**Background**

A manufacturer of small electrical parts builds and runs its own assembly machines, and pays for their repairs. It needs a compact guided pneumatic slide that carries a gripper, a pusher or a second slide over a short stroke. About 1,500 a year are wanted.

**Goals**

- Stroke 50.8 mm. The outward end must be adjustable to any shorter travel on the machine.
- Force, as pressure times area: 85 N out and 78 N back at 5.5 bar.
- Side load 110 N (11.2 kg) at the tool face at full reach, also off centre, giving 2.8 N m about the line of travel.
- Deflection at most 0.25 mm under the central side load.
- Speed 500 mm/s bare and 100 mm/s with the full side load. Upright it lifts 4 kg.
- Parts that wear can be changed at the bench with hand tools.
- Clamp-on magnetic switches, sold separately, can sense position.

**Constraints**

- Retracted, at most 180 x 85 x 30 mm and 650 g.
- Filtered air at 4 to 7 bar from an outside valve, #10-32 ports. Hoses must not move. Indoor use, with dust and light oil.
- Mounting: two screws 31.75 mm apart, #10 from the front or 1/4-28 from behind. Two 1/8 in dowels 34.9 mm apart lie on a line 6.35 mm from the screws.
- Tool face: #10-32 threads at the corners of a 60.3 x 15.9 mm rectangle, plus the mounting pattern above.
- Narrow sides: #6-32 threads on the same rectangle, so that slides bolt together without adaptors.
- Factory cost at most 130 US dollars.
- The maker is a mid-sized pneumatics firm with machining, grinding, sheet metal, press work and assembly. Suppliers cover castings, extrusions, mouldings, heat treatment, plating and standard parts.

---

## What the air has to push

At 5.5 bar, 85 N needs 155 mm² of piston. A 1/2 in bore gives 127 mm² and 70 N, so the bore is 9/16 in (14.29 mm): 160 mm² and 88 N. The return needs 142 mm², which leaves 18.6 mm² for the rod. A 3/16 in rod takes 17.8 mm² and gives 78 N; a 1/4 in rod would leave only 71 N.

The hardest lift is upright at 4 bar: (4 + 0.3) kg x 9.81 = 42 N, against 143 mm² x 0.4 MPa = 57 N on the return side. At 7 bar the push is 112 N, which loads the coupler and stops.

## What the overhang does to the guide

Two shafts keep the plate from turning. At full reach the tool face is 82.5 mm ahead of the front bearing centres, and the bearing centres are 44.5 mm apart. Each shaft carries 55 N, so each front bearing sees 55 x (82.5 + 44.5) / 44.5 = 157 N and each rear one 102 N.

The 2.8 N m case puts the 110 N 25.5 mm off centre, almost exactly over one shaft. That shaft takes it all: 314 N at its front bearing and 110 x 82.5 / 84.8 mm³ = 107 MPa in bending.

| Choice | Taken | Alternative | Why it loses |
|---|---|---|---|
| Bearings | ball bushings | plain bushes | at friction 0.15, 518 N of reactions cost 78 N, the whole return force |
| Shafts | 3/8 in, 0.19 mm deflection | 8 mm | 0.19 x (9.525/8)⁴ = 0.38 mm |
| | | 1/2 in | adds 130 g and passes 650 g |
| Cylinder's place | between the shafts | under them | a bushing and barrel stacked are 31.6 mm before any wall; the limit is 30 |
| Cylinder's build | separate unit | bored in the body | a worn bore would scrap the body |
| Tube joint | rolled | threaded | a 1 mm pitch thread takes about 0.6 of the 0.7 mm wall |
| Body | milled bar | die casting | the die, spread over 1,500 a year, works against the cost aim, and the seats still need boring |

## A body shaped by its holes

The body is an H, 76.2 x 72.9 x 25.4 mm. Its web holds the cylinder by a 7/16-20 nose and a thin nut. The front slot swallows the coupler: retracted, the jam nut reaches 19 mm behind the front face. A coupler ahead of a solid face would push the length from 163.6 to about 183 mm. A scallop in the web's rear clears the front port.

The shafts lie 50.8 mm apart. Their bores are stepped, 15.88 mm at the bushings and 10.3 mm between. A full 15.88 mm bore would break into the mounting holes; the step leaves 1.2 mm to the 1/4-28 thread.

The bushings are self-aligning and sealed at both ends. They slide in dry between a shoulder and a retaining ring, with 0.2 mm end play, so a worn one comes out without a press.

Four of the six #6-32 threads in each narrow side end close to the bushing seats. Drilled 6 mm deep, they leave 0.37 mm of wall, so they can't go deeper.

## Letting the rod float

Shafts and cylinder can't share one exact axis, and a rigid joint would load the rod's bushing sideways. A flanged stem on the rod therefore floats 0.6 mm each way in a housing on the plate, with 0.25 mm end play. Polyethylene rings on both sides of the flange carry the thrust at under 3 MPa.

The rod's point stops on a flat floor in the stem, so the piston's position needs no setting. A 5/64 in key through the stem turns the rod, and a jam nut locks it.

## Ending the stroke outside the cylinder

The plate strikes two bumpers going in; two clamp collars on the shaft tails strike two more going out. Moving the collars sets the travel. They stand at 45.8 mm and slide back 5 mm for the full stroke.

The loaded slide brings ½ x 11.5 x 0.1² = 0.058 J, the bare one ½ x 0.3 x 0.5² = 0.038 J; at 7 bar the push adds up to 112 N x 0.6 mm = 0.067 J. I expect a bumper to give 0.3 to 0.6 mm, which must be measured at 7 bar, and the lengths to stray by up to 0.6 mm. The piston keeps 1.5 mm from each cap, so it shouldn't land unless the collars are set beyond the full stroke. Nothing in the model prevents that yet: the shafts need a stop there.

## A cylinder that is rolled shut

The tube is stainless 304 with a 0.7 mm wall. Hoop stress at 7 bar is 0.7 x 14.29 / (2 x 0.705) = 7 MPa. Each end is rolled down on a cone of its cap, and the cap's lip is rolled over it. An O-ring squeezed by a fifth seals each joint. This is cheap and slim, but it can't be opened: a worn cylinder is changed whole.

The piston carries two U-cups and a magnet ring. The tube and piston are non-magnetic, so a switch outside can sense it. Both ports sit on the fixed cylinder, so no hose moves.

## Pieces and how they are made

Bar stock suits 1,500 a year. Only the bumper, at 6,000, earns a mould.

| Piece | Material | Process and what it asks |
|---|---|---|
| Body, tool plate | aluminium 6061-T6 | milled from bar, hard anodised; slot corners take a cutter's radius |
| Guide shafts | hardened shaft steel | cut from ground stock; the thread sits in the soft core |
| Bumpers | TPU, 90 Shore A | injection moulded; a low bead that strips from the mould |
| Stop collars | steel 11SMnPb30 | turned, reamed, drilled, tapped, slit, blackened |
| Coupler housing | steel 11SMnPb30 | milled, nickel plated |
| Coupler stem | steel 11SMnPb30 | turned, flats milled, nickel plated |
| Wear rings | HDPE | turned and sliced from rod |
| Caps | aluminium 6061-T6 | turned with the lip standing, rolled at assembly |
| Tube | stainless steel 304 | cut from drawn tube, honed, ends rolled |
| Piston rod | stainless steel 304 | ground bar, threaded; ductile enough for its tail to be formed |
| Piston | aluminium 6061-T6 | turned, all but the rear recess in one chucking |

Bushings, retaining rings, seals, magnet, bronze rod bushing, nuts and screws are bought, and so is an upright slide's check valve.

## Going together and coming apart

The cylinder is built and leak tested first. Bushings, rings and bumpers go into the body. The cylinder enters from behind and its nut is tightened. Jam nut and coupler follow. The plate and shafts go in from the front with the shaft screws loose, so the shafts settle to the bushings before tightening. The coupler screws and collars come last.

Before service, an upright slide's load is propped and its trapped air let out by the hand vent. For service, the collars, plate and shafts come off with hex keys. Bumpers pull out, ring pliers free the bushings, and the cylinder leaves backwards once the coupler, jam nut and nose nut are off.

## Check against the brief

| Target | Verdict |
|---|---|
| Stroke 50.8 mm, adjustable | met: 45.8 + 5 = 50.8 mm with the collars set back, and less where they are clamped nearer the body |
| 85 N out, 78 N back | met as pressure times area: 88 and 78 N; seal friction comes off this |
| 110 N, 2.8 N m | to be tested; shaft stress is 107 MPa, and 314 N must be checked against the bushing's rating and life |
| Deflection 0.25 mm | to be tested; the shafts alone give 0.19 mm, and the bushings' play and give, enlarged by the overhang, have yet to be worked out against the 0.06 mm left |
| 500 mm/s bare, 100 mm/s loaded | to be tested with the valve and throttles |
| 4 kg upright | to be tested; 42 N needed and 57 N there at 4 bar, which leaves 15 N for friction and for opening the check valve |
| Hand-tool repair | met; the cylinder is changed whole |
| Magnetic switches | to be tested |
| 180 x 85 x 30 mm | met, 163.6 x 72.9 x 25.4 mm; collar screw heads turned outward can make it 77.6 x 26.8 mm, so they must be turned away from the mounting face |
| 650 g | met, 560 g |
| Ports, fixed hoses | met; both #10-32 ports are on the fixed cylinder |
| 4 to 7 bar | to be tested; the tube's stress is low, but the rolled joints need a leak test |
| Dust and light oil | to be tested; the bushings have wipers and the bumpers a scraping lip |
| Mounting, tool and side patterns | met: on body and tool plate, screws 31.75 mm and dowels 34.9 mm apart, on lines 6.35 mm apart; #10-32 tool and #6-32 side threads at 60.3 x 15.9 mm |
| 130 dollars | not costed; bar stock, the rolled joint and a single mould serve it, while an upright slide's check valve works against it; made and bought pieces must be priced before release |

Trade-offs I accept, and points still open:

- With the side load over one shaft, deflection there doubles to about 0.38 mm.
- The full load needs throttling to 100 mm/s, because the bumpers are small.
- An upright load drops when the air is dumped. A slide for upright use therefore ships with a pilot-operated check valve with a hand vent. It goes at the port that lifts, the rear one with the plate up and the front one with the plate down, and takes its pilot air from the other hose. The model leaves it out, so its size and mass come on top of the figures above. Upright use is released only with this valve fitted, and only once it has held 4 kg with the air dumped; trapped air leaks, so the load must be propped before anyone opens the vent or reaches under it.
- Side screws may enter only 3.5 mm, and port fittings 4 mm.
- The cap's nose keeps only about 0.8 mm of wall under its thread, and about 0.5 mm at its tip. Whether that bears the nut's tightening and the pressed-in bushing is open: a safe torque and press fit must be worked out, or the wall thickened.
- The machine must guard the gaps that close at the plate and collars. The slide carries no guard of its own, because the guard's shape depends on the tool and the machine round it. The slide's instructions must name both gaps and forbid running it until they are covered; the buyer has still to be asked to provide the guards.

design.py (build123d, millimetres) builds the pieces and their assembly, and ends with product, the parts list, where each made piece names the folder of its shop programs. Its other words: bodies: what moves as one, the first standing still; joins: how the copies of a body hold; joints: a tree, each at 0 in the pose drawn; after: joints that move first; holds_by: the pair that keeps a setting, or hand, or load; flexible: thin and springy; stops: copies that meet at the end of a range; order: each copy with the way it comes from, and how far; show: about six seconds of the product at work; stands: false if it is held, hung or bolted down; mounted: what a wall, door or bench holds; set: formed after fitting; comes_out: pulls right out; carries: the load of its use; yearly: how many are made in a year; spec: the ratings, loads, sizes and flows of such a product; drives: what moves each axis; tools: tool points with their payload.

FILE: design.py
"""Guided pneumatic slide: 9/16 in bore, 2 in stroke, two 3/8 in shafts in four ball bushings."""

import math
from collections import namedtuple

from build123d import *


# Unified threads: major diameter, pitch, tap drill
Thread = namedtuple("Thread", "d pitch drill")
UNC_6 = Thread(3.505, 0.794, 2.7)  # No. 6-32
UNF_10 = Thread(4.826, 0.794, 4.05)  # No. 10-32
ROD_THREAD = UNF_10._replace(d=4.76)  # No. 10-32 on the 3/16 in rod; the stem's and jam nut's threads stand at this size too
UNF_QUARTER = Thread(6.35, 0.907, 5.45)  # 1/4-28
UNF_NOSE = Thread(11.11, 1.27, 9.9)  # 7/16-20
POINT_ANGLE = 140  # of the drills
EDGE = 0.3  # edge break
LEAD_IN = 0.5

# Socket cap screws to ASME B18.3, with their clearance holes and counterbores
Screw = namedtuple("Screw", "thread head_d head_h key clear cbore")
SCREW_6 = Screw(UNC_6, 5.74, 3.5, 2.78, 3.8, 5.95)
SCREW_10 = Screw(UNF_10, 7.92, 4.83, 3.97, 5.1, 8.7)
SHAFT_SCREW_L = 15.875
COUPLER_SCREW_L = 15.875
COLLAR_SCREW_L = 9.525

# Travel and air
STROKE = 50.8
EXTENDED = 0.8  # how far the plate stands off the front bumpers
COLLAR_SETTING = 45.8  # the travel that the collars are set to
OVERTRAVEL = 1.5  # between piston and cap at either end of the stroke: a bumper gives 0.6 at most, and the lengths stray as much
WORKING_BAR, MOST_BAR = 5.5, 7

# Body
BODY_L, BODY_W, BODY_T = 76.2, 72.9, 25.4
CORNER = 0.6
FRONT_SLOT_W, FRONT_SLOT_L, FRONT_SLOT_R = 25.4, 25.7, 3.2
WEB = 12.7
REAR_SLOT_W, REAR_SLOT_R = 28.6, 6.35
SCALLOP_R, SCALLOP_DEPTH = 9.5, 4.6
NOSE_WALL, NOSE_HOLE, CAP_SEAT_D = 5.8, 11.2, 16
SHAFT_PITCH = 50.8
SHAFT_WAY_D = 10.3
MOUNT_PITCH, MOUNT_CBORE_DEPTH = 31.75, 8
MOUNT_THREAD_DEPTH = 12.7  # 1/4-28 from the back
DOWEL_D, DOWEL_DEPTH, DOWEL_PITCH, DOWEL_OFFSET = 3.18, 6.35, 34.9, 6.35  # for 1/8 in dowels
DOWEL_DRILL, DOWEL_DRILL_DEPTH = 3, 7
PATTERN_L, PATTERN_W = 60.3, 15.9  # on the body's sides and the tool plate, so that two slides bolt together
SIDE_THREAD_DEPTH, SIDE_DRILL_DEPTH = 4.8, 6
SIDE_COUNTERSINK_D = 4
WEB_REAR = FRONT_SLOT_L + WEB
MOUNT_X = FRONT_SLOT_L + WEB / 2
SCALLOP_X = WEB_REAR - SCALLOP_DEPTH + SCALLOP_R

# Ball bushings, 3/8 x 5/8 x 7/8 in, sealed at both ends
BUSHING_D, BUSHING_L = 15.875, 22.2
BUSHING_BORE = 9.55
BUSHING_GROOVE_D, BUSHING_GROOVE_W, BUSHING_GROOVE_PITCH = 14.9, 1.0, 16.9
LOAD_PLATES, LOAD_PLATE_W, LOAD_PLATE_L, LOAD_PLATE_GAP = 4, 4.5, 12, 0.4
WIPER_D, WIPER_T, WIPER_LIP_D = 13, 1.5, 9.1
SEAT_D = 15.88  # the catalogue's 0.6250 to 0.6255 in: a dry slip fit, on which the load plates rock
BUSHING_END_PLAY = 0.2  # between the seat's shoulder and the retaining ring, so that the cage isn't clamped

# Inverted internal retaining rings for a 5/8 in bore, N5008-62
CLIP_T, CLIP_BORE, CLIP_GAP = 0.64, 13.2, 4.5
CLIP_HOLE_D, CLIP_HOLE_ANGLE = 0.8, 28  # for the pliers
CLIP_GROOVE_D, CLIP_GROOVE_AT, CLIP_GROOVE_W = 16.9, 3.9, 0.75
SEAT_DEPTH = CLIP_GROOVE_AT + CLIP_T + BUSHING_END_PLAY + BUSHING_L

# Bumpers
BUMPER_D, BUMPER_T = 19, 3.2
BUMPER_SPIGOT_D, BUMPER_SPIGOT_L = 16.2, 3  # it ends further from the retaining ring than a bumper gives
BEAD_D, BEAD_AT, BEAD_LAND = 16.8, 1.6, 0.4  # on the spigot; it keeps the bumper in when its press fit has relaxed
BEAD_GROOVE_D, BEAD_GROOVE_AT, BEAD_GROOVE_W = 16.9, 1.4, 1.5  # in each bushing seat
BUMPER_LIP_D, BUMPER_LIP_L, BUMPER_RELIEF_D = 9.8, 0.8, 10.6  # the lip scrapes off coarse dirt and doesn't drag

# Guide shafts
SHAFT_D, SHAFT_L, SHAFT_CHAMFER = 9.525, 152.4, 0.8
SHAFT_THREAD_DEPTH, SHAFT_DRILL_DEPTH = 12, 14.5

# Tool plate
PLATE_L, PLATE_W, PLATE_T = 71.4, 24.1, 12.7
SHAFT_SEAT_D, SHAFT_SEAT_DEPTH = 9.6, 1.5  # the play lets the shafts settle to the bushings' pitch
CBORE_6_DEPTH, CBORE_10_DEPTH = 3.8, 5.2
TOOL_CBORE_DEPTH = SCREW_6.head_h  # a #6-32 x 1/2 in screw lies flush, and ends within the full thread of a second slide's side
MOUNT_ROW = DOWEL_OFFSET - PATTERN_W / 2  # the pair that takes a second slide's mounting holes
INNER_PITCH = 44.45  # a second pair in the front row

# Stop collars
COLLAR_D, COLLAR_W, COLLAR_BORE, COLLAR_SLIT = 22, 8.7, 9.54, 1.2
COLLAR_CHAMFER = 0.7
COLLAR_RING_D, COLLAR_RING_DEPTH = 16.5, 0.25  # a fine groove in the face that is cut square with the bore
COLLAR_SCREW_OFFSET, COLLAR_SCREW_SEAT, COLLAR_CBORE = 7.7, 4.7, 6.35

# Floating coupler
HOUSING_W, HOUSING_T, COUPLER_SCREW_OFFSET = 22, 6.35, 7.1
STEM_D, STEM_L, STEM_FLATS, STEM_FLATS_L = 9.5, 18.4, 7.9, 4.6
STEM_THREAD_DEPTH, KEY_HOLE_D = 7.4, 2.6  # the rod's key passes through the flange
FLANGE_D, FLANGE_T = 13.5, 2.4
FLOAT, END_PLAY = 0.6, 0.25
RING_D, RING_T = 14.5, 0.8
POCKET_D, NECK_D = FLANGE_D + 2 * FLOAT, STEM_D + 2 * FLOAT
POCKET_DEPTH = FLANGE_T + 2 * RING_T + END_PLAY
JAM_NUT_FLATS, JAM_NUT_T = 9.525, 3.1

# Cylinder barrel
BORE, BARREL_D, TUBE_L = 14.29, 15.7, 83
FRONT_CAP_L, REAR_CAP_L = 24.9, 7.6  # to the faces that the tube's ends bear on
NOSE_L, NOSE_THREAD_L, NOSE_CHAMFER = 9.7, 6.5, 0.6
NOSE_RELIEF_D, NOSE_RELIEF_W = 10.5, 1
NOSE_NUT_FLATS, NOSE_NUT_T = 15.875, 3.2
SPIGOT_D, SPIGOT_L = 14.26, 6.6
ROLL_L, ROLL_ANGLE = 2.1, 30  # each end of the tube is rolled down on to a solid cone of its cap
TUBE_LEAD_IN = 0.6  # for the seals; at the cone's angle, so that it comes to lie on the groove's floor
LIP_L, LIP_R = 1.5, 0.2  # the cap's lip, rolled over the tube's end
LIP_GROOVE_AT, LIP_GROOVE_R, LIP_GROOVE_DEPTH = 0.2, 0.8, 0.3  # the roller's track
LIP_BLANK_D, LIP_BLANK_T = 17.7, 0.8  # the lip as turned, standing clear of the tube
O_RING_BORE, O_RING_CORD = 11.5, 1.5  # one on each spigot, since the rolled joint alone would leak
O_GROOVE_D, O_GROOVE_AT, O_GROOVE_W = 11.9, 3.5, 2  # squeezes the cord by a fifth
AIR_SLOT_W, AIR_SLOT_DEPTH = 2, 0.5  # across each cap's inner face
PORT_AT, PORT_FACE_D, PORT_FACE_R = 19.6, 8.3, 7  # both ports are #10-32, for gasket fittings that enter up to 4 mm
REAR_THREAD_DEPTH, REAR_DRILL_DEPTH, REAR_PASSAGE_D = 6.5, 8.5, 2.5
REAR_FLATS, REAR_FLATS_L = 12.7, 4.8
AIR_WAY_D = 6.2
GLAND_D, GLAND_W = 7.94, 2.8  # one plain bore from the nose takes the rod seal, then the bushing that shuts it in
GLAND_LEAD_D, GLAND_LEAD_L = 8.5, 0.8  # wider than the seal's lip
ROD_BUSH_L, ROD_BUSH_BORE, ROD_BUSH_PRESS = 9.525, 4.8, 0.03  # pressed in on a sizing pin, whose shoulder stops on the nose's tip
GLAND_DEPTH = ROD_BUSH_L + GLAND_W
ROLL_SLOPE = math.tan(math.radians(ROLL_ANGLE))
ROLL_ROOT_R = BORE / 2 - (ROLL_L - TUBE_LEAD_IN) * ROLL_SLOPE

# Piston and rod
ROD_D, ROD_END_L, ROD_THREAD_END = ROD_THREAD.d, 12.7, 13.5
DOG_D, DOG_L = 3.7, 2.5  # the rod's point stops on the stem's floor, so the piston's place needs no setting
ROD_KEY, ROD_KEY_DEPTH, ROD_KEY_DRILL, ROD_KEY_DRILL_DEPTH = 1.98, 2, 2.05, 2.5  # a socket in the point for a 5/64 in hex key
ROD_LEAD_D, ROD_LEAD_L = 4.35, 0.6  # the rod enters its seal stud first, so that no thread meets the lip
PISTON_D, PISTON_LAND = 14.15, 1.5
CUP_GROOVE_D, CUP_GROOVE_W = 7.94, 3.6
MAGNET_D, MAGNET_BORE, MAGNET_W, MAGNET_SPLIT, MAGNET_GROOVE_W = 13.8, 10, 3, 0.5, 3.2
ROD_SOCKET_D, ROD_SOCKET_DEPTH = 4.8, 6
STAKE_RECESS_D, STAKE_RECESS_DEPTH = 6, 1.2
STAKE_D, STAKE_T, TAIL_D = 4.5, 0.75, 2.6  # the rod's tail, formed over the piston
ROD_RELIEF_W, STUD_CHAMFER = 1.6, 0.4
PISTON_CUP_H, ROD_CUP_H, CUP_SQUEEZE = 3.2, 2.4, 0.08  # squeeze of each lip, as a part of the section
PISTON_L = TUBE_L - 2 * SPIGOT_L - STROKE - 2 * OVERTRAVEL - END_PLAY
ROD_SHOULDER = ROD_END_L + FRONT_CAP_L + TUBE_L - SPIGOT_L - PISTON_L + ROD_SOCKET_DEPTH
ROD_STUD_L = PISTON_L - ROD_SOCKET_DEPTH - STAKE_RECESS_DEPTH
TAIL_L = STAKE_T * (STAKE_D / TAIL_D) ** 2

# How far the round pieces are turned about their axes when they are tightened, in degrees
CYLINDER_ROLL, REAR_CAP_ROLL, NOSE_NUT_ROLL = 15, 25, 10
STEM_ROLL, JAM_NUT_ROLL, UPPER_COLLAR_ROLL = 18, 30, 24

# Hole patterns
SHAFT_PLACES = [(0, side * SHAFT_PITCH / 2) for side in (1, -1)]
MOUNT_HOLES = [(MOUNT_X, side * MOUNT_PITCH / 2) for side in (1, -1)]
BODY_DOWELS = [(MOUNT_X + DOWEL_OFFSET, side * DOWEL_PITCH / 2) for side in (1, -1)]
SIDE_HOLES = [(BODY_L / 2 + side * step * PATTERN_L / 2, side * PATTERN_W / 2) for side in (1, -1) for step in (-1, 0, 1)]
COUPLER_SCREWS = [(side * COUPLER_SCREW_OFFSET, -side * COUPLER_SCREW_OFFSET) for side in (1, -1)]
PLATE_DOWELS = [(MOUNT_ROW - DOWEL_OFFSET, side * DOWEL_PITCH / 2) for side in (1, -1)]
TOOL_ROWS = [(PATTERN_W / 2, PATTERN_L), (PATTERN_W / 2, INNER_PITCH), (MOUNT_ROW, MOUNT_PITCH), (-PATTERN_W / 2, PATTERN_L)]
TOOL_HOLES = [(row, side * pitch / 2) for side in (1, -1) for row, pitch in TOOL_ROWS]

# Places along the axis, from the body's front face
AXIS_Z = BODY_W / 2
PLATE_X = -BUMPER_T - EXTENDED  # its inner face
TOOL_FACE_X = PLATE_X - PLATE_T
SHAFT_X = PLATE_X - SHAFT_SEAT_DEPTH
STEM_X = PLATE_X + RING_T
COLLAR_X = BODY_L + BUMPER_T + COLLAR_SETTING - EXTENDED
NOSE_X = FRONT_SLOT_L + NOSE_WALL - NOSE_L
TUBE_X = NOSE_X + FRONT_CAP_L
TAIL_X = TUBE_X + TUBE_L + REAR_CAP_L
ROD_X = NOSE_X - ROD_END_L - OVERTRAVEL - END_PLAY - EXTENDED
STEM_FLOOR_DEPTH = STEM_X + STEM_L - ROD_X
PISTON_X = ROD_X + ROD_SHOULDER - ROD_SOCKET_DEPTH

FROM_BASE = (Align.CENTER, Align.CENTER, Align.MIN)
FROM_TOP = (Align.CENTER, Align.CENTER, Align.MAX)


def point_length(d):
    """Length of a drill's point."""
    return d / 2 / math.tan(math.radians(POINT_ANGLE / 2))


def half_section(points):
    """Sketch of a turned shape from its (radius, z) corners, to revolve about Z."""
    with BuildSketch(Plane.XZ) as section:
        with BuildLine():
            Polyline(*points, close=True)
        make_face()
    return section.sketch


def blind_hole(d, depth, drill, drill_depth):
    """A tapped or reamed hole down from z = 0, with the drilled end below it."""
    with BuildPart() as hole:
        revolve(half_section([(0, 0), (drill / 2, 0), (drill / 2, -drill_depth), (0, -drill_depth - point_length(drill))]), Axis.Z)
        Cylinder(d / 2, depth, align=FROM_TOP)
    return hole.part


def rim(part, d, z):
    """The round edges of diameter d at height z."""
    return [e for e in part.edges().filter_by(GeomType.CIRCLE)
            if abs(2 * e.radius - d) < 1e-3 and abs(e.arc_center.Z - z) < 1e-3 and abs(e.normal().Z) > 0.99]


def body_outline(front_radius=FRONT_SLOT_R):
    """The H: two legs, the web between them, and the scallop that frees the front port."""
    with BuildSketch() as outline:
        Rectangle(BODY_L, BODY_W, align=(Align.MIN, Align.CENTER))
        RectangleRounded(2 * FRONT_SLOT_L, FRONT_SLOT_W, front_radius, mode=Mode.SUBTRACT)
        with Locations((BODY_L, 0)):
            RectangleRounded(2 * (BODY_L - WEB_REAR), REAR_SLOT_W, REAR_SLOT_R, mode=Mode.SUBTRACT)
        with Locations((SCALLOP_X, 0)):
            Circle(SCALLOP_R, mode=Mode.SUBTRACT)
        by_x = outline.vertices().group_by(Axis.X)
        chamfer(by_x[0] + by_x[-1], CORNER)
    return outline.sketch


def make_body():
    """X along the travel from the front face, Y across the legs, the counterbored face at +Z."""
    front, rear = Plane.YZ.rotated((0, 0, 180)), Plane.YZ.offset(BODY_L)
    back = Plane.XY.offset(-BODY_T / 2)
    with BuildPart() as body:
        extrude(body_outline(), BODY_T / 2, both=True)
        # mounting holes: counterbored for #10 screws on one face, tapped 1/4-28 on the other
        with Locations(Plane.XY.offset(BODY_T / 2)), Locations(*MOUNT_HOLES):
            CounterBoreHole(UNF_QUARTER.drill / 2, SCREW_10.cbore / 2, MOUNT_CBORE_DEPTH)
        by_z = body.faces().sort_by(Axis.Z)
        chamfer(by_z[-1].edges() + by_z[0].outer_wire().edges(), EDGE)
        with Locations(back), Locations(*MOUNT_HOLES):
            Cylinder(UNF_QUARTER.d / 2, MOUNT_THREAD_DEPTH, align=FROM_BASE, mode=Mode.SUBTRACT)
        dowel = blind_hole(DOWEL_D, DOWEL_DEPTH, DOWEL_DRILL, DOWEL_DRILL_DEPTH)
        with Locations(back), Locations(*BODY_DOWELS):
            add(dowel, rotation=(180, 0, 0), mode=Mode.SUBTRACT)
        # shaft ways, with a bushing seat at each end, grooved for the bumper's bead and the retaining ring
        with Locations(front, rear), GridLocations(SHAFT_PITCH, 0, 2, 1):
            CounterBoreHole(SHAFT_WAY_D / 2, SEAT_D / 2, SEAT_DEPTH)
        mouths = body.edges().filter_by(GeomType.CIRCLE).filter_by(lambda e: abs(2 * e.radius - SEAT_D) < 1e-3).group_by(Axis.X)
        chamfer(mouths[0] + mouths[-1], LEAD_IN)
        for d, start, width in ((BEAD_GROOVE_D, BEAD_GROOVE_AT, BEAD_GROOVE_W), (CLIP_GROOVE_D, CLIP_GROOVE_AT, CLIP_GROOVE_W)):
            with Locations(front.offset(-start), rear.offset(-start)), GridLocations(SHAFT_PITCH, 0, 2, 1):
                Cylinder(d / 2, width, align=FROM_TOP, mode=Mode.SUBTRACT)
        # seat of the cylinder's nose
        with Locations(Plane.YZ.offset(WEB_REAR)):
            CounterBoreHole(NOSE_HOLE / 2, CAP_SEAT_D / 2, WEB - NOSE_WALL)
        mouths = body.edges().filter_by(GeomType.CIRCLE).filter_by(lambda e: abs(2 * e.radius - NOSE_HOLE) < 1e-3)
        chamfer(mouths.sort_by(Axis.X)[-1], EDGE)
        # six #6-32 threads in each narrow side
        thread = blind_hole(UNC_6.d, SIDE_THREAD_DEPTH, UNC_6.drill, SIDE_DRILL_DEPTH)
        for side in (1, -1):
            with Locations(Plane((0, side * BODY_W / 2, 0), (1, 0, 0), (0, side, 0))), Locations(*SIDE_HOLES):
                add(thread, mode=Mode.SUBTRACT)
                CounterSinkHole(UNC_6.d / 2, SIDE_COUNTERSINK_D / 2, SIDE_THREAD_DEPTH, 90)
    return body.part


def plate_outline():
    with BuildSketch() as outline:
        Rectangle(PLATE_W, PLATE_L)
        chamfer(outline.vertices(), EDGE)
    return outline.sketch


def make_tool_plate():
    """The tool face at z = 0, the inner face above it."""
    inner = Plane.XY.offset(PLATE_T)
    with BuildPart() as plate:
        extrude(plate_outline(), PLATE_T)
        by_z = plate.edges().group_by(Axis.Z)
        chamfer(by_z[0] + by_z[-1], EDGE)
        # tool holes: #10-32 through, counterbored from behind for #6 screws
        with Locations(inner), Locations(*TOOL_HOLES):
            CounterBoreHole(UNF_10.d / 2, SCREW_6.cbore / 2, TOOL_CBORE_DEPTH)
        with Locations(inner), Locations(*SHAFT_PLACES):
            Hole(SHAFT_SEAT_D / 2, SHAFT_SEAT_DEPTH)
        chamfer(rim(plate, SHAFT_SEAT_D, PLATE_T), EDGE)
        # screws and dowels that go in from the tool face
        with Locations(*[Location(at, (180, 0, 0)) for at in SHAFT_PLACES]):
            CounterBoreHole(SCREW_10.clear / 2, SCREW_10.cbore / 2, CBORE_10_DEPTH)
        with Locations(*[Location(at, (180, 0, 0)) for at in COUPLER_SCREWS]):
            CounterBoreHole(SCREW_6.clear / 2, SCREW_6.cbore / 2, CBORE_6_DEPTH)
        dowel = blind_hole(DOWEL_D, DOWEL_DEPTH, DOWEL_DRILL, DOWEL_DRILL_DEPTH)
        with Locations(*PLATE_DOWELS):
            add(dowel, rotation=(180, 0, 0), mode=Mode.SUBTRACT)
    return plate.part


def make_guide_shaft():
    """The tapped end at z = 0."""
    with BuildPart() as shaft:
        Cylinder(SHAFT_D / 2, SHAFT_L, align=FROM_BASE)
        chamfer(rim(shaft, SHAFT_D, 0), EDGE)
        chamfer(rim(shaft, SHAFT_D, SHAFT_L), SHAFT_CHAMFER)
        add(blind_hole(UNF_10.d, SHAFT_THREAD_DEPTH, UNF_10.drill, SHAFT_DRILL_DEPTH), rotation=(180, 0, 0), mode=Mode.SUBTRACT)
    return shaft.part


def make_bumper():
    """The flange stands on z = 0, the beaded spigot below it; the lip in its face scrapes the shaft."""
    r = BUMPER_SPIGOT_D / 2
    with BuildPart() as bumper:
        Cylinder(BUMPER_D / 2, BUMPER_T, align=FROM_BASE)
        fillet(rim(bumper, BUMPER_D, BUMPER_T), EDGE)
        revolve(half_section([(0, 0), (r, 0), (r, -BEAD_AT), (BEAD_D / 2, -BEAD_AT), (BEAD_D / 2, -BEAD_AT - BEAD_LAND),
                              (r - LEAD_IN, -BUMPER_SPIGOT_L), (0, -BUMPER_SPIGOT_L)]), Axis.Z)
        revolve(half_section([(0, BUMPER_T), (BUMPER_LIP_D / 2, BUMPER_T), (BUMPER_LIP_D / 2, BUMPER_T - BUMPER_LIP_L),
                              (BUMPER_RELIEF_D / 2, -BUMPER_SPIGOT_L), (0, -BUMPER_SPIGOT_L)]), Axis.Z, mode=Mode.SUBTRACT)
    return bumper.part


COLLAR_SCREW_PLANE = Plane((COLLAR_SCREW_SEAT, COLLAR_SCREW_OFFSET, COLLAR_W / 2), (0, 1, 0), (1, 0, 0))


def make_stop_collar():
    """Slit along +Y; the screw comes from +X and is threaded in beyond the slit."""
    with BuildPart() as collar:
        Cylinder(COLLAR_D / 2, COLLAR_W, align=FROM_BASE)
        chamfer(collar.edges().filter_by(GeomType.CIRCLE), COLLAR_CHAMFER)
        r, depth = COLLAR_RING_D / 2, COLLAR_RING_DEPTH
        revolve(half_section([(r - depth, 0), (r + depth, 0), (r, depth)]), Axis.Z, mode=Mode.SUBTRACT)
        Hole(COLLAR_BORE / 2)
        chamfer(rim(collar, COLLAR_BORE, 0) + rim(collar, COLLAR_BORE, COLLAR_W), EDGE)
        with Locations(COLLAR_SCREW_PLANE):
            Cylinder(COLLAR_CBORE / 2, COLLAR_D / 2, align=FROM_BASE, mode=Mode.SUBTRACT)
            Cylinder(SCREW_6.clear / 2, COLLAR_SCREW_SEAT, align=FROM_TOP, mode=Mode.SUBTRACT)
            Hole(UNC_6.d / 2)
        Box(COLLAR_SLIT, COLLAR_D, COLLAR_W, align=(Align.CENTER, Align.MIN, Align.MIN), mode=Mode.SUBTRACT)
    return collar.part


def housing_outline():
    with BuildSketch() as outline:
        Rectangle(HOUSING_W, HOUSING_W)
        chamfer(outline.vertices(), EDGE)
    return outline.sketch


def make_coupler_housing():
    """The pocket opens at z = 0, against the tool plate."""
    with BuildPart() as housing:
        extrude(housing_outline(), HOUSING_T)
        with Locations(Rotation(180, 0, 0)):
            CounterBoreHole(NECK_D / 2, POCKET_D / 2, POCKET_DEPTH)
        by_z = housing.edges().group_by(Axis.Z)
        chamfer(by_z[0] + by_z[-1], EDGE)
        with Locations(*COUPLER_SCREWS):
            Hole(UNC_6.d / 2)
    return housing.part


def cut_flats(across, length, top, d):
    """The two blocks that leave spanner flats, facing X, on the top of a round piece."""
    with BuildPart() as blocks:
        with Locations((0, 0, top)), GridLocations(across + d, 0, 2, 1):
            Box(d, 2 * d, length, align=FROM_TOP)
    return blocks.part


def make_coupler_stem():
    """The flange at z = 0; the piston rod screws into the other end until its point stands on the flat floor."""
    with BuildPart() as stem:
        Cylinder(FLANGE_D / 2, FLANGE_T, align=FROM_BASE)
        Cylinder(STEM_D / 2, STEM_L, align=FROM_BASE)
        chamfer(rim(stem, FLANGE_D, 0) + rim(stem, FLANGE_D, FLANGE_T) + rim(stem, STEM_D, STEM_L), EDGE)
        with Locations((0, 0, STEM_L)):
            CounterBoreHole(KEY_HOLE_D / 2, ROD_THREAD.drill / 2, STEM_FLOOR_DEPTH)
            Hole(ROD_THREAD.d / 2, STEM_THREAD_DEPTH)
        add(cut_flats(STEM_FLATS, STEM_FLATS_L, STEM_L, STEM_D), mode=Mode.SUBTRACT)
    return stem.part


def make_wear_ring():
    with BuildPart() as ring:
        Cylinder(RING_D / 2, RING_T, align=FROM_BASE)
        Hole(NECK_D / 2)
    return ring.part


def spigot_profile(seat):
    """(radius, z) of a cap's spigot from its tip, down the cone and along the groove's floor to the face at z = seat that the tube's end bears on."""
    r, tip, foot = SPIGOT_D / 2, seat + SPIGOT_L, seat + TUBE_LEAD_IN
    return [(r - LEAD_IN / 2, tip), (r, tip - LEAD_IN), (r, foot + (r - ROLL_ROOT_R) / ROLL_SLOPE), (ROLL_ROOT_R, foot), (ROLL_ROOT_R, seat)]


def rolled_radius(z):
    """The outside of the tube's rolled cone, z from its end."""
    return BARREL_D / 2 - (ROLL_L - z) * ROLL_SLOPE


def cap_barrel(start, seat, rolled):
    """What both caps share: the barrel from z = start, the spigot with its O-ring groove and air slot, and the lip, as rolled or as turned."""
    r, tip, edge = BARREL_D / 2, seat + SPIGOT_L, seat + LIP_L
    with BuildPart() as cap:
        revolve(half_section([(0, start), (0, tip), *spigot_profile(seat), (r, seat), (r, start)]), Axis.Z)
        chamfer(rim(cap, BARREL_D, start), EDGE)
        with BuildSketch(Plane.XZ), Locations((O_GROOVE_D / 2, seat + O_GROOVE_AT)):
            Rectangle(SPIGOT_D / 2, O_GROOVE_W, align=Align.MIN)
        revolve(axis=Axis.Z, mode=Mode.SUBTRACT)
        with Locations((0, 0, tip)):
            Box(BARREL_D, AIR_SLOT_W, AIR_SLOT_DEPTH, align=FROM_TOP, mode=Mode.SUBTRACT)
        if rolled:
            revolve(half_section([(rolled_radius(0), seat), (r, seat), (r, edge), (rolled_radius(LIP_L), edge)]), Axis.Z)
            fillet(rim(cap, BARREL_D, edge), LIP_R)
            with Locations((0, 0, seat + LIP_GROOVE_AT)):
                Torus(r - LIP_GROOVE_DEPTH + LIP_GROOVE_R, LIP_GROOVE_R, mode=Mode.SUBTRACT)
        else:
            with Locations((0, 0, seat)):
                Cylinder(LIP_BLANK_D / 2, LIP_BLANK_T, align=FROM_TOP)
    return cap.part


def make_front_cap(rolled=True):
    """The nose's tip at z = 0, the port toward +X."""
    with BuildPart() as cap:
        add(cap_barrel(NOSE_L, FRONT_CAP_L, rolled))
        Cylinder(NOSE_RELIEF_D / 2, NOSE_L, align=FROM_BASE)
        Cylinder(UNF_NOSE.d / 2, NOSE_L - NOSE_RELIEF_W, align=FROM_BASE)
        chamfer(rim(cap, UNF_NOSE.d, 0), NOSE_CHAMFER)
        # the open gland with its lead-in, and the air way round the rod
        with Locations(Rotation(180, 0, 0)):
            CounterBoreHole(AIR_WAY_D / 2, GLAND_D / 2, GLAND_DEPTH)
        Cone(GLAND_LEAD_D / 2, GLAND_D / 2, GLAND_LEAD_L, align=FROM_BASE, mode=Mode.SUBTRACT)
        # No. 10-32 port, threaded through into the air way, on a spot face for the fitting's gasket
        with Locations(Plane((PORT_FACE_R, 0, PORT_AT), (0, 1, 0), (1, 0, 0))):
            Cylinder(PORT_FACE_D / 2, BARREL_D / 2, align=FROM_BASE, mode=Mode.SUBTRACT)
            Hole(UNF_10.d / 2, PORT_FACE_R)
    return cap.part


def make_rear_cap(rolled=True):
    """The face with the axial #10-32 port at z = 0."""
    with BuildPart() as cap:
        add(cap_barrel(0, REAR_CAP_L, rolled))
        add(blind_hole(UNF_10.d, REAR_THREAD_DEPTH, UNF_10.drill, REAR_DRILL_DEPTH), rotation=(180, 0, 0), mode=Mode.SUBTRACT)
        Hole(REAR_PASSAGE_D / 2)
        add(cut_flats(REAR_FLATS, REAR_FLATS_L, REAR_FLATS_L, BARREL_D), mode=Mode.SUBTRACT)
    return cap.part


def make_cylinder_tube(rolled=True):
    """Both ends are rolled down on to the caps' cones once the piston is in."""
    inner, outer = BORE / 2, BARREL_D / 2
    if rolled:
        end = [(inner, ROLL_L), (ROLL_ROOT_R, TUBE_LEAD_IN), (ROLL_ROOT_R, 0), (rolled_radius(0), 0), (outer, ROLL_L)]
    else:
        end = [(inner, TUBE_LEAD_IN), (inner + TUBE_LEAD_IN * ROLL_SLOPE, 0), (outer, 0)]
    with BuildPart() as tube:
        revolve(half_section(end + [(r, TUBE_L - z) for r, z in reversed(end)]), Axis.Z)
    return tube.part


def make_piston_rod(staked=True):
    """The point of the #10-32 end at z = 0; the piston screws onto the #6-32 stud, and the tail is formed over it."""
    stud_end, r = ROD_SHOULDER + ROD_STUD_L, ROD_D / 2
    with BuildPart() as rod:
        revolve(half_section([(0, 0), (DOG_D / 2, 0), (DOG_D / 2, DOG_L), (r, DOG_L + LEAD_IN), (r, ROD_SHOULDER - ROD_LEAD_L),
                              (ROD_LEAD_D / 2, ROD_SHOULDER), (0, ROD_SHOULDER)]), Axis.Z)
        add(blind_hole(ROD_KEY_DRILL, ROD_KEY_DEPTH, ROD_KEY_DRILL, ROD_KEY_DRILL_DEPTH), rotation=(180, 0, 0), mode=Mode.SUBTRACT)
        with BuildSketch():
            RegularPolygon(ROD_KEY / 2, 6, major_radius=False)
        extrude(amount=ROD_KEY_DEPTH, mode=Mode.SUBTRACT)
        with Locations((0, 0, ROD_SHOULDER)):
            Cylinder(TAIL_D / 2, ROD_RELIEF_W, align=FROM_BASE)
        with Locations((0, 0, stud_end)):
            Cylinder(UNC_6.d / 2, ROD_STUD_L - ROD_RELIEF_W, align=FROM_TOP)
        chamfer(rim(rod, UNC_6.d, stud_end), STUD_CHAMFER)
        with Locations((0, 0, stud_end)):
            if staked:
                Cylinder(STAKE_D / 2, STAKE_T, align=FROM_BASE)
            else:
                Cylinder(TAIL_D / 2, TAIL_L, align=FROM_BASE)
    return rod.part


PISTON_GROOVES = [(PISTON_LAND, CUP_GROOVE_W, CUP_GROOVE_D), ((PISTON_L - MAGNET_GROOVE_W) / 2, MAGNET_GROOVE_W, MAGNET_BORE),
                  (PISTON_L - PISTON_LAND - CUP_GROOVE_W, CUP_GROOVE_W, CUP_GROOVE_D)]  # start, width, root diameter


def make_piston():
    """The rod's side at z = 0; two seal grooves with the magnet's between them."""
    with BuildPart() as piston:
        Cylinder(PISTON_D / 2, PISTON_L, align=FROM_BASE)
        chamfer(piston.edges().filter_by(GeomType.CIRCLE), EDGE)
        with BuildSketch(Plane.XZ):
            for start, width, root in PISTON_GROOVES:
                with Locations((root / 2, start)):
                    Rectangle(PISTON_D / 2, width, align=Align.MIN)
        revolve(axis=Axis.Z, mode=Mode.SUBTRACT)
        with Locations(Rotation(180, 0, 0)):
            CounterBoreHole(UNC_6.d / 2, ROD_SOCKET_D / 2, ROD_SOCKET_DEPTH)
        chamfer(rim(piston, ROD_SOCKET_D, 0), EDGE)
        with Locations((0, 0, PISTON_L)):
            Hole(STAKE_RECESS_D / 2, STAKE_RECESS_DEPTH)
    return piston.part


def u_cup(bore, outside, height):
    """A U-cup for the gap between two diameters, heel at z = 0, with its lips spread as moulded."""
    a, b = bore / 2, outside / 2
    gap = b - a
    lip, wall, relief = CUP_SQUEEZE * gap, 0.28 * gap, 0.04 * gap
    with BuildPart() as cup:
        revolve(half_section([(a + relief, 0), (b - relief, 0), (b + lip, 0.85 * height), (b, height), (b - wall + lip, height),
                              (b - 1.4 * wall, 0.45 * height), (a + 1.4 * wall, 0.45 * height),
                              (a + wall - lip, height), (a, height), (a - lip, 0.85 * height)]), Axis.Z)
    return cup.part


def make_piston_seal():
    return u_cup(CUP_GROOVE_D, BORE, PISTON_CUP_H)


def make_rod_seal():
    return u_cup(ROD_D, GLAND_D, ROD_CUP_H)


def make_cap_seal():
    with BuildPart() as ring:
        Torus((O_RING_BORE + O_RING_CORD) / 2, O_RING_CORD / 2)
    return ring.part


def make_magnet_band():
    """Split, so that it springs over the piston's lands."""
    with BuildPart() as band:
        Cylinder(MAGNET_D / 2, MAGNET_W, align=FROM_BASE)
        Hole(MAGNET_BORE / 2)
        Box(MAGNET_SPLIT, MAGNET_D, MAGNET_W, align=(Align.CENTER, Align.MIN, Align.MIN), mode=Mode.SUBTRACT)
    return band.part


def make_rod_bushing():
    with BuildPart() as bush:
        Cylinder((GLAND_D + ROD_BUSH_PRESS) / 2, ROD_BUSH_L, align=FROM_BASE)
        chamfer(bush.edges().filter_by(GeomType.CIRCLE), EDGE)
        Hole(ROD_BUSH_BORE / 2)
    return bush.part


def make_ball_bushing():
    """About its middle: the shell with its ring grooves, its rocking load plates and a recess for each wiper."""
    with BuildPart() as bushing:
        Cylinder(BUSHING_D / 2, BUSHING_L)
        chamfer(bushing.edges().filter_by(GeomType.CIRCLE), EDGE)
        for side in (1, -1):
            with Locations(Plane((0, 0, side * BUSHING_L / 2), z_dir=(0, 0, side))):
                CounterBoreHole(BUSHING_BORE / 2, WIPER_D / 2, WIPER_T)
        with BuildSketch(Plane.XZ), Locations((BUSHING_GROOVE_D / 2, 0)), GridLocations(0, BUSHING_GROOVE_PITCH, 1, 2):
            Rectangle(BUSHING_D, BUSHING_GROOVE_W, align=(Align.MIN, Align.CENTER))
        revolve(axis=Axis.Z, mode=Mode.SUBTRACT)
        with BuildSketch(*[Plane.YZ.rotated((0, 0, k * 360 / LOAD_PLATES + 45)).offset(BUSHING_D / 2) for k in range(LOAD_PLATES)]):
            Rectangle(LOAD_PLATE_W + 2 * LOAD_PLATE_GAP, LOAD_PLATE_L + 2 * LOAD_PLATE_GAP)
            Rectangle(LOAD_PLATE_W, LOAD_PLATE_L, mode=Mode.SUBTRACT)
        extrude(amount=-WIPER_T, mode=Mode.SUBTRACT)
    return bushing.part


def make_retaining_ring():
    with BuildPart() as clip:
        Cylinder(CLIP_GROOVE_D / 2, CLIP_T, align=FROM_BASE)
        Hole(CLIP_BORE / 2)
        Box(CLIP_GROOVE_D, CLIP_GAP, CLIP_T, align=(Align.MIN, Align.CENTER, Align.MIN), mode=Mode.SUBTRACT)
        with PolarLocations((CLIP_BORE + CLIP_GROOVE_D) / 4, 2, -CLIP_HOLE_ANGLE, 2 * CLIP_HOLE_ANGLE, endpoint=True):
            Hole(CLIP_HOLE_D / 2)
    return clip.part


def make_bushing_wiper():
    """The lip leans outward, toward z = 0."""
    lip, heel = WIPER_LIP_D / 2, (WIPER_D + SHAFT_D) / 4
    with BuildPart() as wiper:
        revolve(half_section([(WIPER_D / 2, 0), (WIPER_D / 2, -WIPER_T), (heel, -WIPER_T), (lip, -WIPER_T / 3), (lip, 0)]), Axis.Z)
    return wiper.part


def socket_screw(size, length):
    """The head stands on z = 0, the shank points to -Z."""
    with BuildPart() as screw:
        Cylinder(size.head_d / 2, size.head_h, align=FROM_BASE)
        Cylinder(size.thread.d / 2, length, align=FROM_TOP)
        fillet(rim(screw, size.head_d, size.head_h), EDGE)
        chamfer(rim(screw, size.thread.d, -length), EDGE)
        with BuildSketch(Plane.XY.offset(size.head_h)):
            RegularPolygon(size.key / 2, 6, major_radius=False)
        extrude(amount=-0.6 * size.head_h, mode=Mode.SUBTRACT)
    return screw.part


def make_shaft_screw():
    return socket_screw(SCREW_10, SHAFT_SCREW_L)


def make_coupler_screw():
    return socket_screw(SCREW_6, COUPLER_SCREW_L)


def make_collar_screw():
    return socket_screw(SCREW_6, COLLAR_SCREW_L)


def hex_nut(thread, flats, height):
    """Stands on z = 0, a flat toward +X, its corners chamfered at 30 degrees."""
    face, corner = 0.48 * flats, 0.6 * flats
    drop = (corner - face) * math.tan(math.radians(30))
    with BuildPart() as nut:
        with BuildSketch():
            RegularPolygon(flats / 2, 6, major_radius=False, rotation=30)
        extrude(amount=height)
        revolve(half_section([(0, 0), (face, 0), (corner, drop), (corner, height - drop), (face, height), (0, height)]), Axis.Z, mode=Mode.INTERSECT)
        Hole(thread.d / 2)
    return nut.part


def make_nose_nut():
    return hex_nut(UNF_NOSE, NOSE_NUT_FLATS, NOSE_NUT_T)


def make_jam_nut():
    return hex_nut(ROD_THREAD, JAM_NUT_FLATS, JAM_NUT_T)


def on_axis(x, way=1, up=0, roll=0):
    """A place along the travel: the piece's Z points to the tail (way 1) or the plate (-1), its X to the front, dipped by roll."""
    dip = math.radians(roll)
    return Location(Plane((x, 0, AXIS_Z + up), (0, -math.cos(dip), -math.sin(dip)), (way, 0, 0)))

LEGS = (SHAFT_PITCH / 2, -SHAFT_PITCH / 2)
BORE_MOUTHS = [on_axis(x, way, up) for x, way in ((0, -1), (BODY_L, 1)) for up in LEGS]
BUSHING_PLACES = [mouth * Pos(0, 0, BUSHING_L / 2 - SEAT_DEPTH) for mouth in BORE_MOUTHS]
COLLAR_PLACES = [on_axis(COLLAR_X + COLLAR_W, -1, LEGS[0], UPPER_COLLAR_ROLL), on_axis(COLLAR_X, 1, LEGS[1])]
PLATE_PLACE, FRONT_CAP_PLACE = on_axis(TOOL_FACE_X), on_axis(NOSE_X, roll=CYLINDER_ROLL)
CUP_HEEL, O_RING_AT = PISTON_LAND + CUP_GROOVE_W, O_GROOVE_AT + O_GROOVE_W / 2

if __name__ == "__main__":
    bushing, wiper, clip, bumper, o_ring = make_ball_bushing(), make_bushing_wiper(), make_retaining_ring(), make_bumper(), make_cap_seal()
    shaft, collar, ring, cup = make_guide_shaft(), make_stop_collar(), make_wear_ring(), make_piston_seal()
    shaft_screw, coupler_screw, collar_screw = make_shaft_screw(), make_coupler_screw(), make_collar_screw()
    assembly = Compound(children=[
        Location((0, 0, AXIS_Z), (90, 0, 0)) * make_body(),  # Body-1
        *[place * bushing for place in BUSHING_PLACES],  # Ball bushing
        *[place * Rot(flip, 0, 0) * Pos(0, 0, BUSHING_L / 2) * wiper for place in BUSHING_PLACES for flip in (0, 180)],  # Bushing wiper
        *[mouth * Pos(0, 0, -CLIP_GROOVE_AT - CLIP_T) * clip for mouth in BORE_MOUTHS],  # Retaining ring
        *[mouth * bumper for mouth in BORE_MOUTHS],  # Bumper
        FRONT_CAP_PLACE * make_front_cap(),  # Front cap-1
        on_axis(NOSE_X) * make_rod_bushing(),  # Rod bushing-1
        on_axis(NOSE_X + ROD_BUSH_L) * make_rod_seal(),  # Rod seal-1
        on_axis(TUBE_X) * make_cylinder_tube(),  # Cylinder tube-1
        on_axis(TAIL_X, -1, roll=REAR_CAP_ROLL + 90) * make_rear_cap(),  # Rear cap-1
        *[on_axis(x) * o_ring for x in (TUBE_X + O_RING_AT, TUBE_X + TUBE_L - O_RING_AT)],  # Cap seal
        on_axis(FRONT_SLOT_L, -1, roll=NOSE_NUT_ROLL) * make_nose_nut(),  # Nose nut-1
        on_axis(ROD_X) * make_piston_rod(),  # Piston rod-1
        on_axis(PISTON_X) * make_piston(),  # Piston-1
        on_axis(PISTON_X + CUP_HEEL, -1) * cup,  # Piston seal-1
        on_axis(PISTON_X + PISTON_L - CUP_HEEL) * cup,  # Piston seal-2
        on_axis(PISTON_X + (PISTON_L - MAGNET_W) / 2) * make_magnet_band(),  # Magnet band-1
        on_axis(STEM_X + STEM_L, roll=JAM_NUT_ROLL) * make_jam_nut(),  # Jam nut-1
        on_axis(STEM_X, roll=STEM_ROLL) * make_coupler_stem(),  # Coupler stem-1
        *[on_axis(x) * ring for x in (PLATE_X, STEM_X + FLANGE_T)],  # Wear ring
        on_axis(PLATE_X) * make_coupler_housing(),  # Coupler housing-1
        PLATE_PLACE * make_tool_plate(),  # Tool plate-1
        *[PLATE_PLACE * Location((x, y, CBORE_6_DEPTH), (180, 0, 0)) * coupler_screw for x, y in COUPLER_SCREWS],  # Coupler screw
        *[on_axis(SHAFT_X, up=up) * shaft for up in LEGS],  # Guide shaft
        *[on_axis(TOOL_FACE_X + CBORE_10_DEPTH, -1, up) * shaft_screw for up in LEGS],  # Shaft screw
        *[place * collar for place in COLLAR_PLACES],  # Stop collar
        *[place * Location(COLLAR_SCREW_PLANE) * collar_screw for place in COLLAR_PLACES],  # Collar screw
    ])


def threaded(thread, male, start, end):
    """A thread for the list of pieces, between two points or two heights on Z."""
    start, end = ([0, 0, p] if isinstance(p, (int, float)) else list(p) for p in (start, end))
    return {"male": male, "d": thread.d, "pitch": thread.pitch, "from": start, "to": end}


def copies(name, count):
    return [f"{name}-{k + 1}" for k in range(count)]


def put(names, way, travel):
    return {"put": [names] if isinstance(names, str) else names, "from": way, "travel": travel}


FRONT, REAR = [-1, 0, 0], [1, 0, 0]
ALUMINIUM, STEEL = "aluminium 6061-T6", "free-cutting steel 11SMnPb30"
BUSHING_UNIT = "self-aligning linear ball bushing 3/8 x 5/8 x 7/8 in, sealed both ends"
PUSH_N, PULL_N = 85, 78
SIDE_LOAD_N, MOMENT_NM = 110, 2.8
FULL_STROKE = STROKE - COLLAR_SETTING  # how far the collars go back for the whole stroke
TOOL_POINT = [TOOL_FACE_X, 0, AXIS_Z]
COLLARS = ("upper collar", "lower collar")

product = {
    "name": "Guided pneumatic slide, 9/16 in bore x 2 in stroke",
    "yearly": 1500,
    "pieces": {
        "Body": {"folder": "body", "material": ALUMINIUM, "finish": "#a3a394 anodised aluminium"},
        "Tool plate": {"folder": "tool_plate", "material": ALUMINIUM, "finish": "#a6a999 anodised aluminium"},
        "Guide shaft": {"folder": "guide_shaft", "material": "hardened shaft steel", "finish": "polished steel"},
        "Bumper": {"folder": "bumper", "material": "TPU", "finish": "black rubber"},
        "Stop collar": {"folder": "stop_collar", "material": STEEL, "finish": "#4d4f52 blackened steel"},
        "Coupler housing": {"folder": "coupler_housing", "material": STEEL, "finish": "#93928a nickel"},
        "Coupler stem": {"folder": "coupler_stem", "material": STEEL, "finish": "#aaa9a0 nickel", "threads": [threaded(ROD_THREAD, False, STEM_L, STEM_L - STEM_THREAD_DEPTH)]},
        "Wear ring": {"folder": "wear_ring", "material": "HDPE", "finish": "white plastic"},
        "Cylinder tube": {"folder": "cylinder_tube", "material": "stainless steel 304", "finish": "stainless steel", "set": True},
        "Front cap": {"folder": "front_cap", "material": ALUMINIUM, "finish": "aluminium", "set": True, "threads": [threaded(UNF_NOSE, True, 0, NOSE_THREAD_L)]},
        "Rear cap": {"folder": "rear_cap", "material": ALUMINIUM, "finish": "aluminium", "set": True},
        "Piston rod": {"folder": "piston_rod", "material": "stainless steel 304", "finish": "stainless steel", "set": True,  # not 303, whose tail would split
                       "threads": [threaded(ROD_THREAD, True, DOG_L, ROD_THREAD_END), threaded(UNC_6, True, ROD_SHOULDER + ROD_RELIEF_W, ROD_SHOULDER + ROD_STUD_L)]},
        "Piston": {"folder": "piston", "material": ALUMINIUM, "finish": "aluminium", "threads": [threaded(UNC_6, False, ROD_SOCKET_DEPTH, ROD_SOCKET_DEPTH + ROD_STUD_L)]},
        "Ball bushing": {"bought": BUSHING_UNIT, "material": "bearing steel 100Cr6", "finish": "steel", "grams": 9},  # steel balls and plates in a resin cage
        "Bushing wiper": {"bought": BUSHING_UNIT, "material": "rubber NBR", "finish": "black rubber", "grams": 0.1},
        "Retaining ring": {"bought": "inverted internal retaining ring (circlip) for a 5/8 in bore, N5008-62", "material": "spring steel", "finish": "blackened steel",
                           "grams": 0.3, "flexible": True},
        "Piston seal": {"bought": "NBR U-cup seal 5/16 x 9/16 x 1/8 in", "material": "rubber NBR", "finish": "black rubber", "grams": 0.3},
        "Rod seal": {"bought": "NBR U-cup seal 3/16 x 5/16 x 3/32 in", "material": "rubber NBR", "finish": "black rubber", "grams": 0.1},
        "Cap seal": {"bought": f"ORING {O_RING_BORE}x{O_RING_CORD}", "material": "rubber NBR"},
        "Magnet band": {"bought": "split nitrile-bonded ferrite magnet ring 13.8 x 10 x 3", "finish": "dark brown rubber", "grams": 0.8,
                        "material": "rubber NBR"},  # filled with ferrite
        "Rod bushing": {"bought": "oil-filled bronze sleeve bearing 3/16 x 5/16 x 3/8 in", "material": "sintered bronze", "finish": "bronze", "grams": 2},
        "Nose nut": {"bought": "thin hex panel nut 7/16-20 UNF", "material": "steel", "finish": "steel", "grams": 3, "threads": [threaded(UNF_NOSE, False, 0, NOSE_NUT_T)]},
        "Jam nut": {"bought": "hex nut #10-32 UNF, ASME B18.6.3", "material": "steel", "finish": "zinc steel", "grams": 1.4, "threads": [threaded(ROD_THREAD, False, 0, JAM_NUT_T)]},
        "Shaft screw": {"bought": "socket cap screw #10-32 x 5/8 in, ASME B18.3", "material": "alloy steel 42CrMo4", "finish": "blackened steel", "grams": 3.6,
                        "threads": [threaded(UNF_10, True, 0, -SHAFT_SCREW_L)]},
        "Coupler screw": {"bought": "socket cap screw #6-32 x 5/8 in, ASME B18.3", "material": "alloy steel 42CrMo4", "finish": "blackened steel", "grams": 1.5,
                          "threads": [threaded(UNC_6, True, 0, -COUPLER_SCREW_L)]},
        "Collar screw": {"bought": "socket cap screw #6-32 x 3/8 in, ASME B18.3, with nylon locking patch", "material": "alloy steel 42CrMo4", "finish": "blackened steel", "grams": 1.1,
                         "threads": [threaded(UNC_6, True, 0, -COLLAR_SCREW_L)]},
    },
    "bodies": {
        "frame": ["Body-1"],
        "carriage": ["Tool plate-1", *copies("Guide shaft", 2), *copies("Shaft screw", 2), "Coupler housing-1", *copies("Coupler screw", 2),
                     *copies("Wear ring", 2), "Coupler stem-1", "Jam nut-1", "Piston rod-1", "Piston-1", *copies("Piston seal", 2), "Magnet band-1"],
        **{name: [f"Stop collar-{k}", f"Collar screw-{k}"] for k, name in enumerate(COLLARS, 1)},
    },
    "joins": [
        *[[name, "Body-1", "snap"] for name in copies("Retaining ring", 4)],  # each shuts its dry bushing in against the seat's shoulder
        *[[name, "Body-1", how] for name in copies("Bumper", 4) for how in ("press", "snap")],
        ["Rod bushing-1", "Front cap-1", "press"],
        *[["Cylinder tube-1", cap, "crimp"] for cap in ("Front cap-1", "Rear cap-1")],  # the tube's end, then the cap's lip, rolled down all round
        ["Piston rod-1", "Piston-1", "stake"],
        ["Piston rod-1", "Piston-1", "glue"],  # it seals the thread
        # medium-strength thread locker, which hand tools undo
        *[[f"Shaft screw-{k}", f"Guide shaft-{k}", "glue"] for k in (1, 2)],
        *[[name, "Coupler housing-1", "glue"] for name in copies("Coupler screw", 2)],
        ["Nose nut-1", "Front cap-1", "glue"],
    ],
    "joints": [
        {"name": "stroke", "type": "slide", "on": "frame", "moves": "carriage", "at": [PLATE_X, 0, AXIS_Z], "axis": FRONT,
         "range": [-EXTENDED, STROKE - EXTENDED], "after": {name: FULL_STROKE for name in COLLARS}},
        # A collar slides and turns only while its screw is slackened; tightened, the screw draws the slit shut on the shaft
        *[{"name": name, "type": "slide", "on": "carriage", "moves": name, "at": [COLLAR_X, 0, AXIS_Z + up], "axis": REAR,
           "range": [EXTENDED - COLLAR_SETTING, SHAFT_X + SHAFT_L - COLLAR_X], "comes_out": True,
           "holds_by": [f"Stop collar-{k}", f"Guide shaft-{k}"]} for k, (name, up) in enumerate(zip(COLLARS, LEGS), 1)],
    ],
    "stops": [
        {"joint": "stroke", "at": -EXTENDED, "between": ["Tool plate-1", "Bumper-1"]},
        {"joint": "stroke", "at": STROKE - EXTENDED, "between": ["Stop collar-1", "Bumper-3"]},
        *[{"joint": name, "at": EXTENDED - COLLAR_SETTING, "between": [f"Stop collar-{k}", f"Bumper-{k + 2}"]} for k, name in enumerate(COLLARS, 1)],
    ],
    # Supply: filtered air at 4 to 7 bar from an outside 5/2 valve; the rear port extends, the front port retracts. Nothing is electric.
    # The machine that takes the slide guards the gaps that close at the plate and the collars.
    # The forces are those of extending; retracting gives PULL_N. The speed is that of the bare plate
    "drives": [{"joint": "stroke", "by": ["Cylinder tube-1", "Piston-1"], "rated": PUSH_N, "peak": round(PUSH_N * MOST_BAR / WORKING_BAR), "speed": 500, "brake": False}],
    # The payload is the side load of a level slide, throttled to 100 mm/s for the bumpers' sake; upright it lifts 4 kg
    "tools": [{"on": "Tool plate-1", "at": TOOL_POINT, "payload_kg": round(SIDE_LOAD_N / 9.81, 1)}],
    "carries": [{"on": ["Tool plate-1"], "newtons": SIDE_LOAD_N}],
    "stands": False,
    "mounted": ["Body-1"],
    "order": [
        {"put": ["Body-1"]},
        *[put([f"Ball bushing-{k}", f"Bushing wiper-{2 * k - 1}", f"Bushing wiper-{2 * k}"], way, 30) for k, way in enumerate((FRONT, FRONT, REAR, REAR), 1)],
        put(["Retaining ring-1", "Retaining ring-2"], FRONT, 10),
        put(["Retaining ring-3", "Retaining ring-4"], REAR, 10),
        put(["Bumper-1", "Bumper-2"], FRONT, 10),
        put(["Bumper-3", "Bumper-4"], REAR, 10),
        {"group": "cylinder", "steps": [
            {"put": ["Front cap-1"]},
            put("Rod seal-1", FRONT, 15),
            put("Rod bushing-1", FRONT, 12),
            put("Cap seal-1", REAR, 10),
            put("Piston rod-1", FRONT, 105),
            {"group": "plunger", "steps": [
                {"put": ["Piston-1"]},
                put("Magnet band-1", REAR, 15),
                put("Piston seal-2", REAR, 10),
                put("Piston seal-1", FRONT, 10),
            ]},
            put("@plunger", REAR, 20),
            put("Cylinder tube-1", REAR, 85),
            {"group": "tail", "steps": [{"put": ["Rear cap-1"]}, put("Cap seal-2", FRONT, 10)]},
            put("@tail", REAR, 10),
        ]},
        put("@cylinder", REAR, 75),
        put("Nose nut-1", FRONT, 35),
        put("Jam nut-1", FRONT, 30),
        {"group": "coupler", "steps": [
            {"put": ["Coupler housing-1"]},
            put("Wear ring-2", FRONT, 10),
            put("Coupler stem-1", FRONT, 25),
        ]},
        put("@coupler", FRONT, 25),  # the stem is held by its flats, a key through it turns the rod in to its stop, and the jam nut locks it
        put("Wear ring-1", FRONT, 5),
        {"group": "guide", "steps": [
            {"put": ["Tool plate-1"]},
            put(copies("Guide shaft", 2), REAR, 10),
            put(copies("Shaft screw", 2), FRONT, 25),  # left loose until the shafts are in their bushings
        ]},
        put("@guide", FRONT, 160),
        put(copies("Coupler screw", 2), FRONT, 25),
        put(copies("Stop collar", 2), REAR, 30),
        *[put(f"Collar screw-{k}", list(place.x_axis.direction), 20) for k, place in enumerate(COLLAR_PLACES, 1)],
    ],
    "show": [
        {"move": {"stroke": COLLAR_SETTING - EXTENDED}, "seconds": 1.2},
        {"move": {"stroke": -EXTENDED}, "seconds": 1.2},
        {"move": {name: FULL_STROKE for name in COLLARS}, "seconds": 0.6},
        {"move": {"stroke": STROKE - EXTENDED}, "seconds": 1.2},
        {"move": {"stroke": 0}, "seconds": 1.2},
        {"move": {name: 0 for name in COLLARS}, "seconds": 0.6},
    ],
    "spec": {
        "size": [163.6, BODY_T, BODY_W],
        "grams": 560,
        "mates": [["Body-1", "1/4-28"], ["Body-1", "#6-32"], ["Tool plate-1", "#10-32"], ["Front cap-1", "#10-32"], ["Rear cap-1", "#10-32"]],
        "work": [{"drive": "stroke", "by": "fluid", "out": "stroke", "travel": STROKE, "newtons": PULL_N, "rated": PUSH_N}],  # the least force, either way
        "flows": [  # each port feeds its side of the piston
            {"of": "air", "bar": MOST_BAR, "in": [TAIL_X - 1, 0, AXIS_Z], "out": [TUBE_X + TUBE_L - SPIGOT_L - 0.5, 0, AXIS_Z + BORE / 3], "bore": 1},
            {"of": "air", "bar": MOST_BAR, "in": list((FRONT_CAP_PLACE * Pos(PORT_FACE_R - 1, 0, PORT_AT)).position),
             "out": [TUBE_X + SPIGOT_L + 5, 0, AXIS_Z + BORE / 3], "bore": 0.6},  # the width of a ring gap of 12 mm2 round the rod
        ],
        "loads": [  # the pressure, the side load, and the same load off centre for the rated moment
            {"in": "Cylinder tube-1", "bar": MOST_BAR},
            *[{"on": "Tool plate-1", "newtons": SIDE_LOAD_N, "way": [0, 1, 0], "at": [TOOL_FACE_X, 0, AXIS_Z + arm]} for arm in (0, 1000 * MOMENT_NM / SIDE_LOAD_N)],
        ],
    },
}
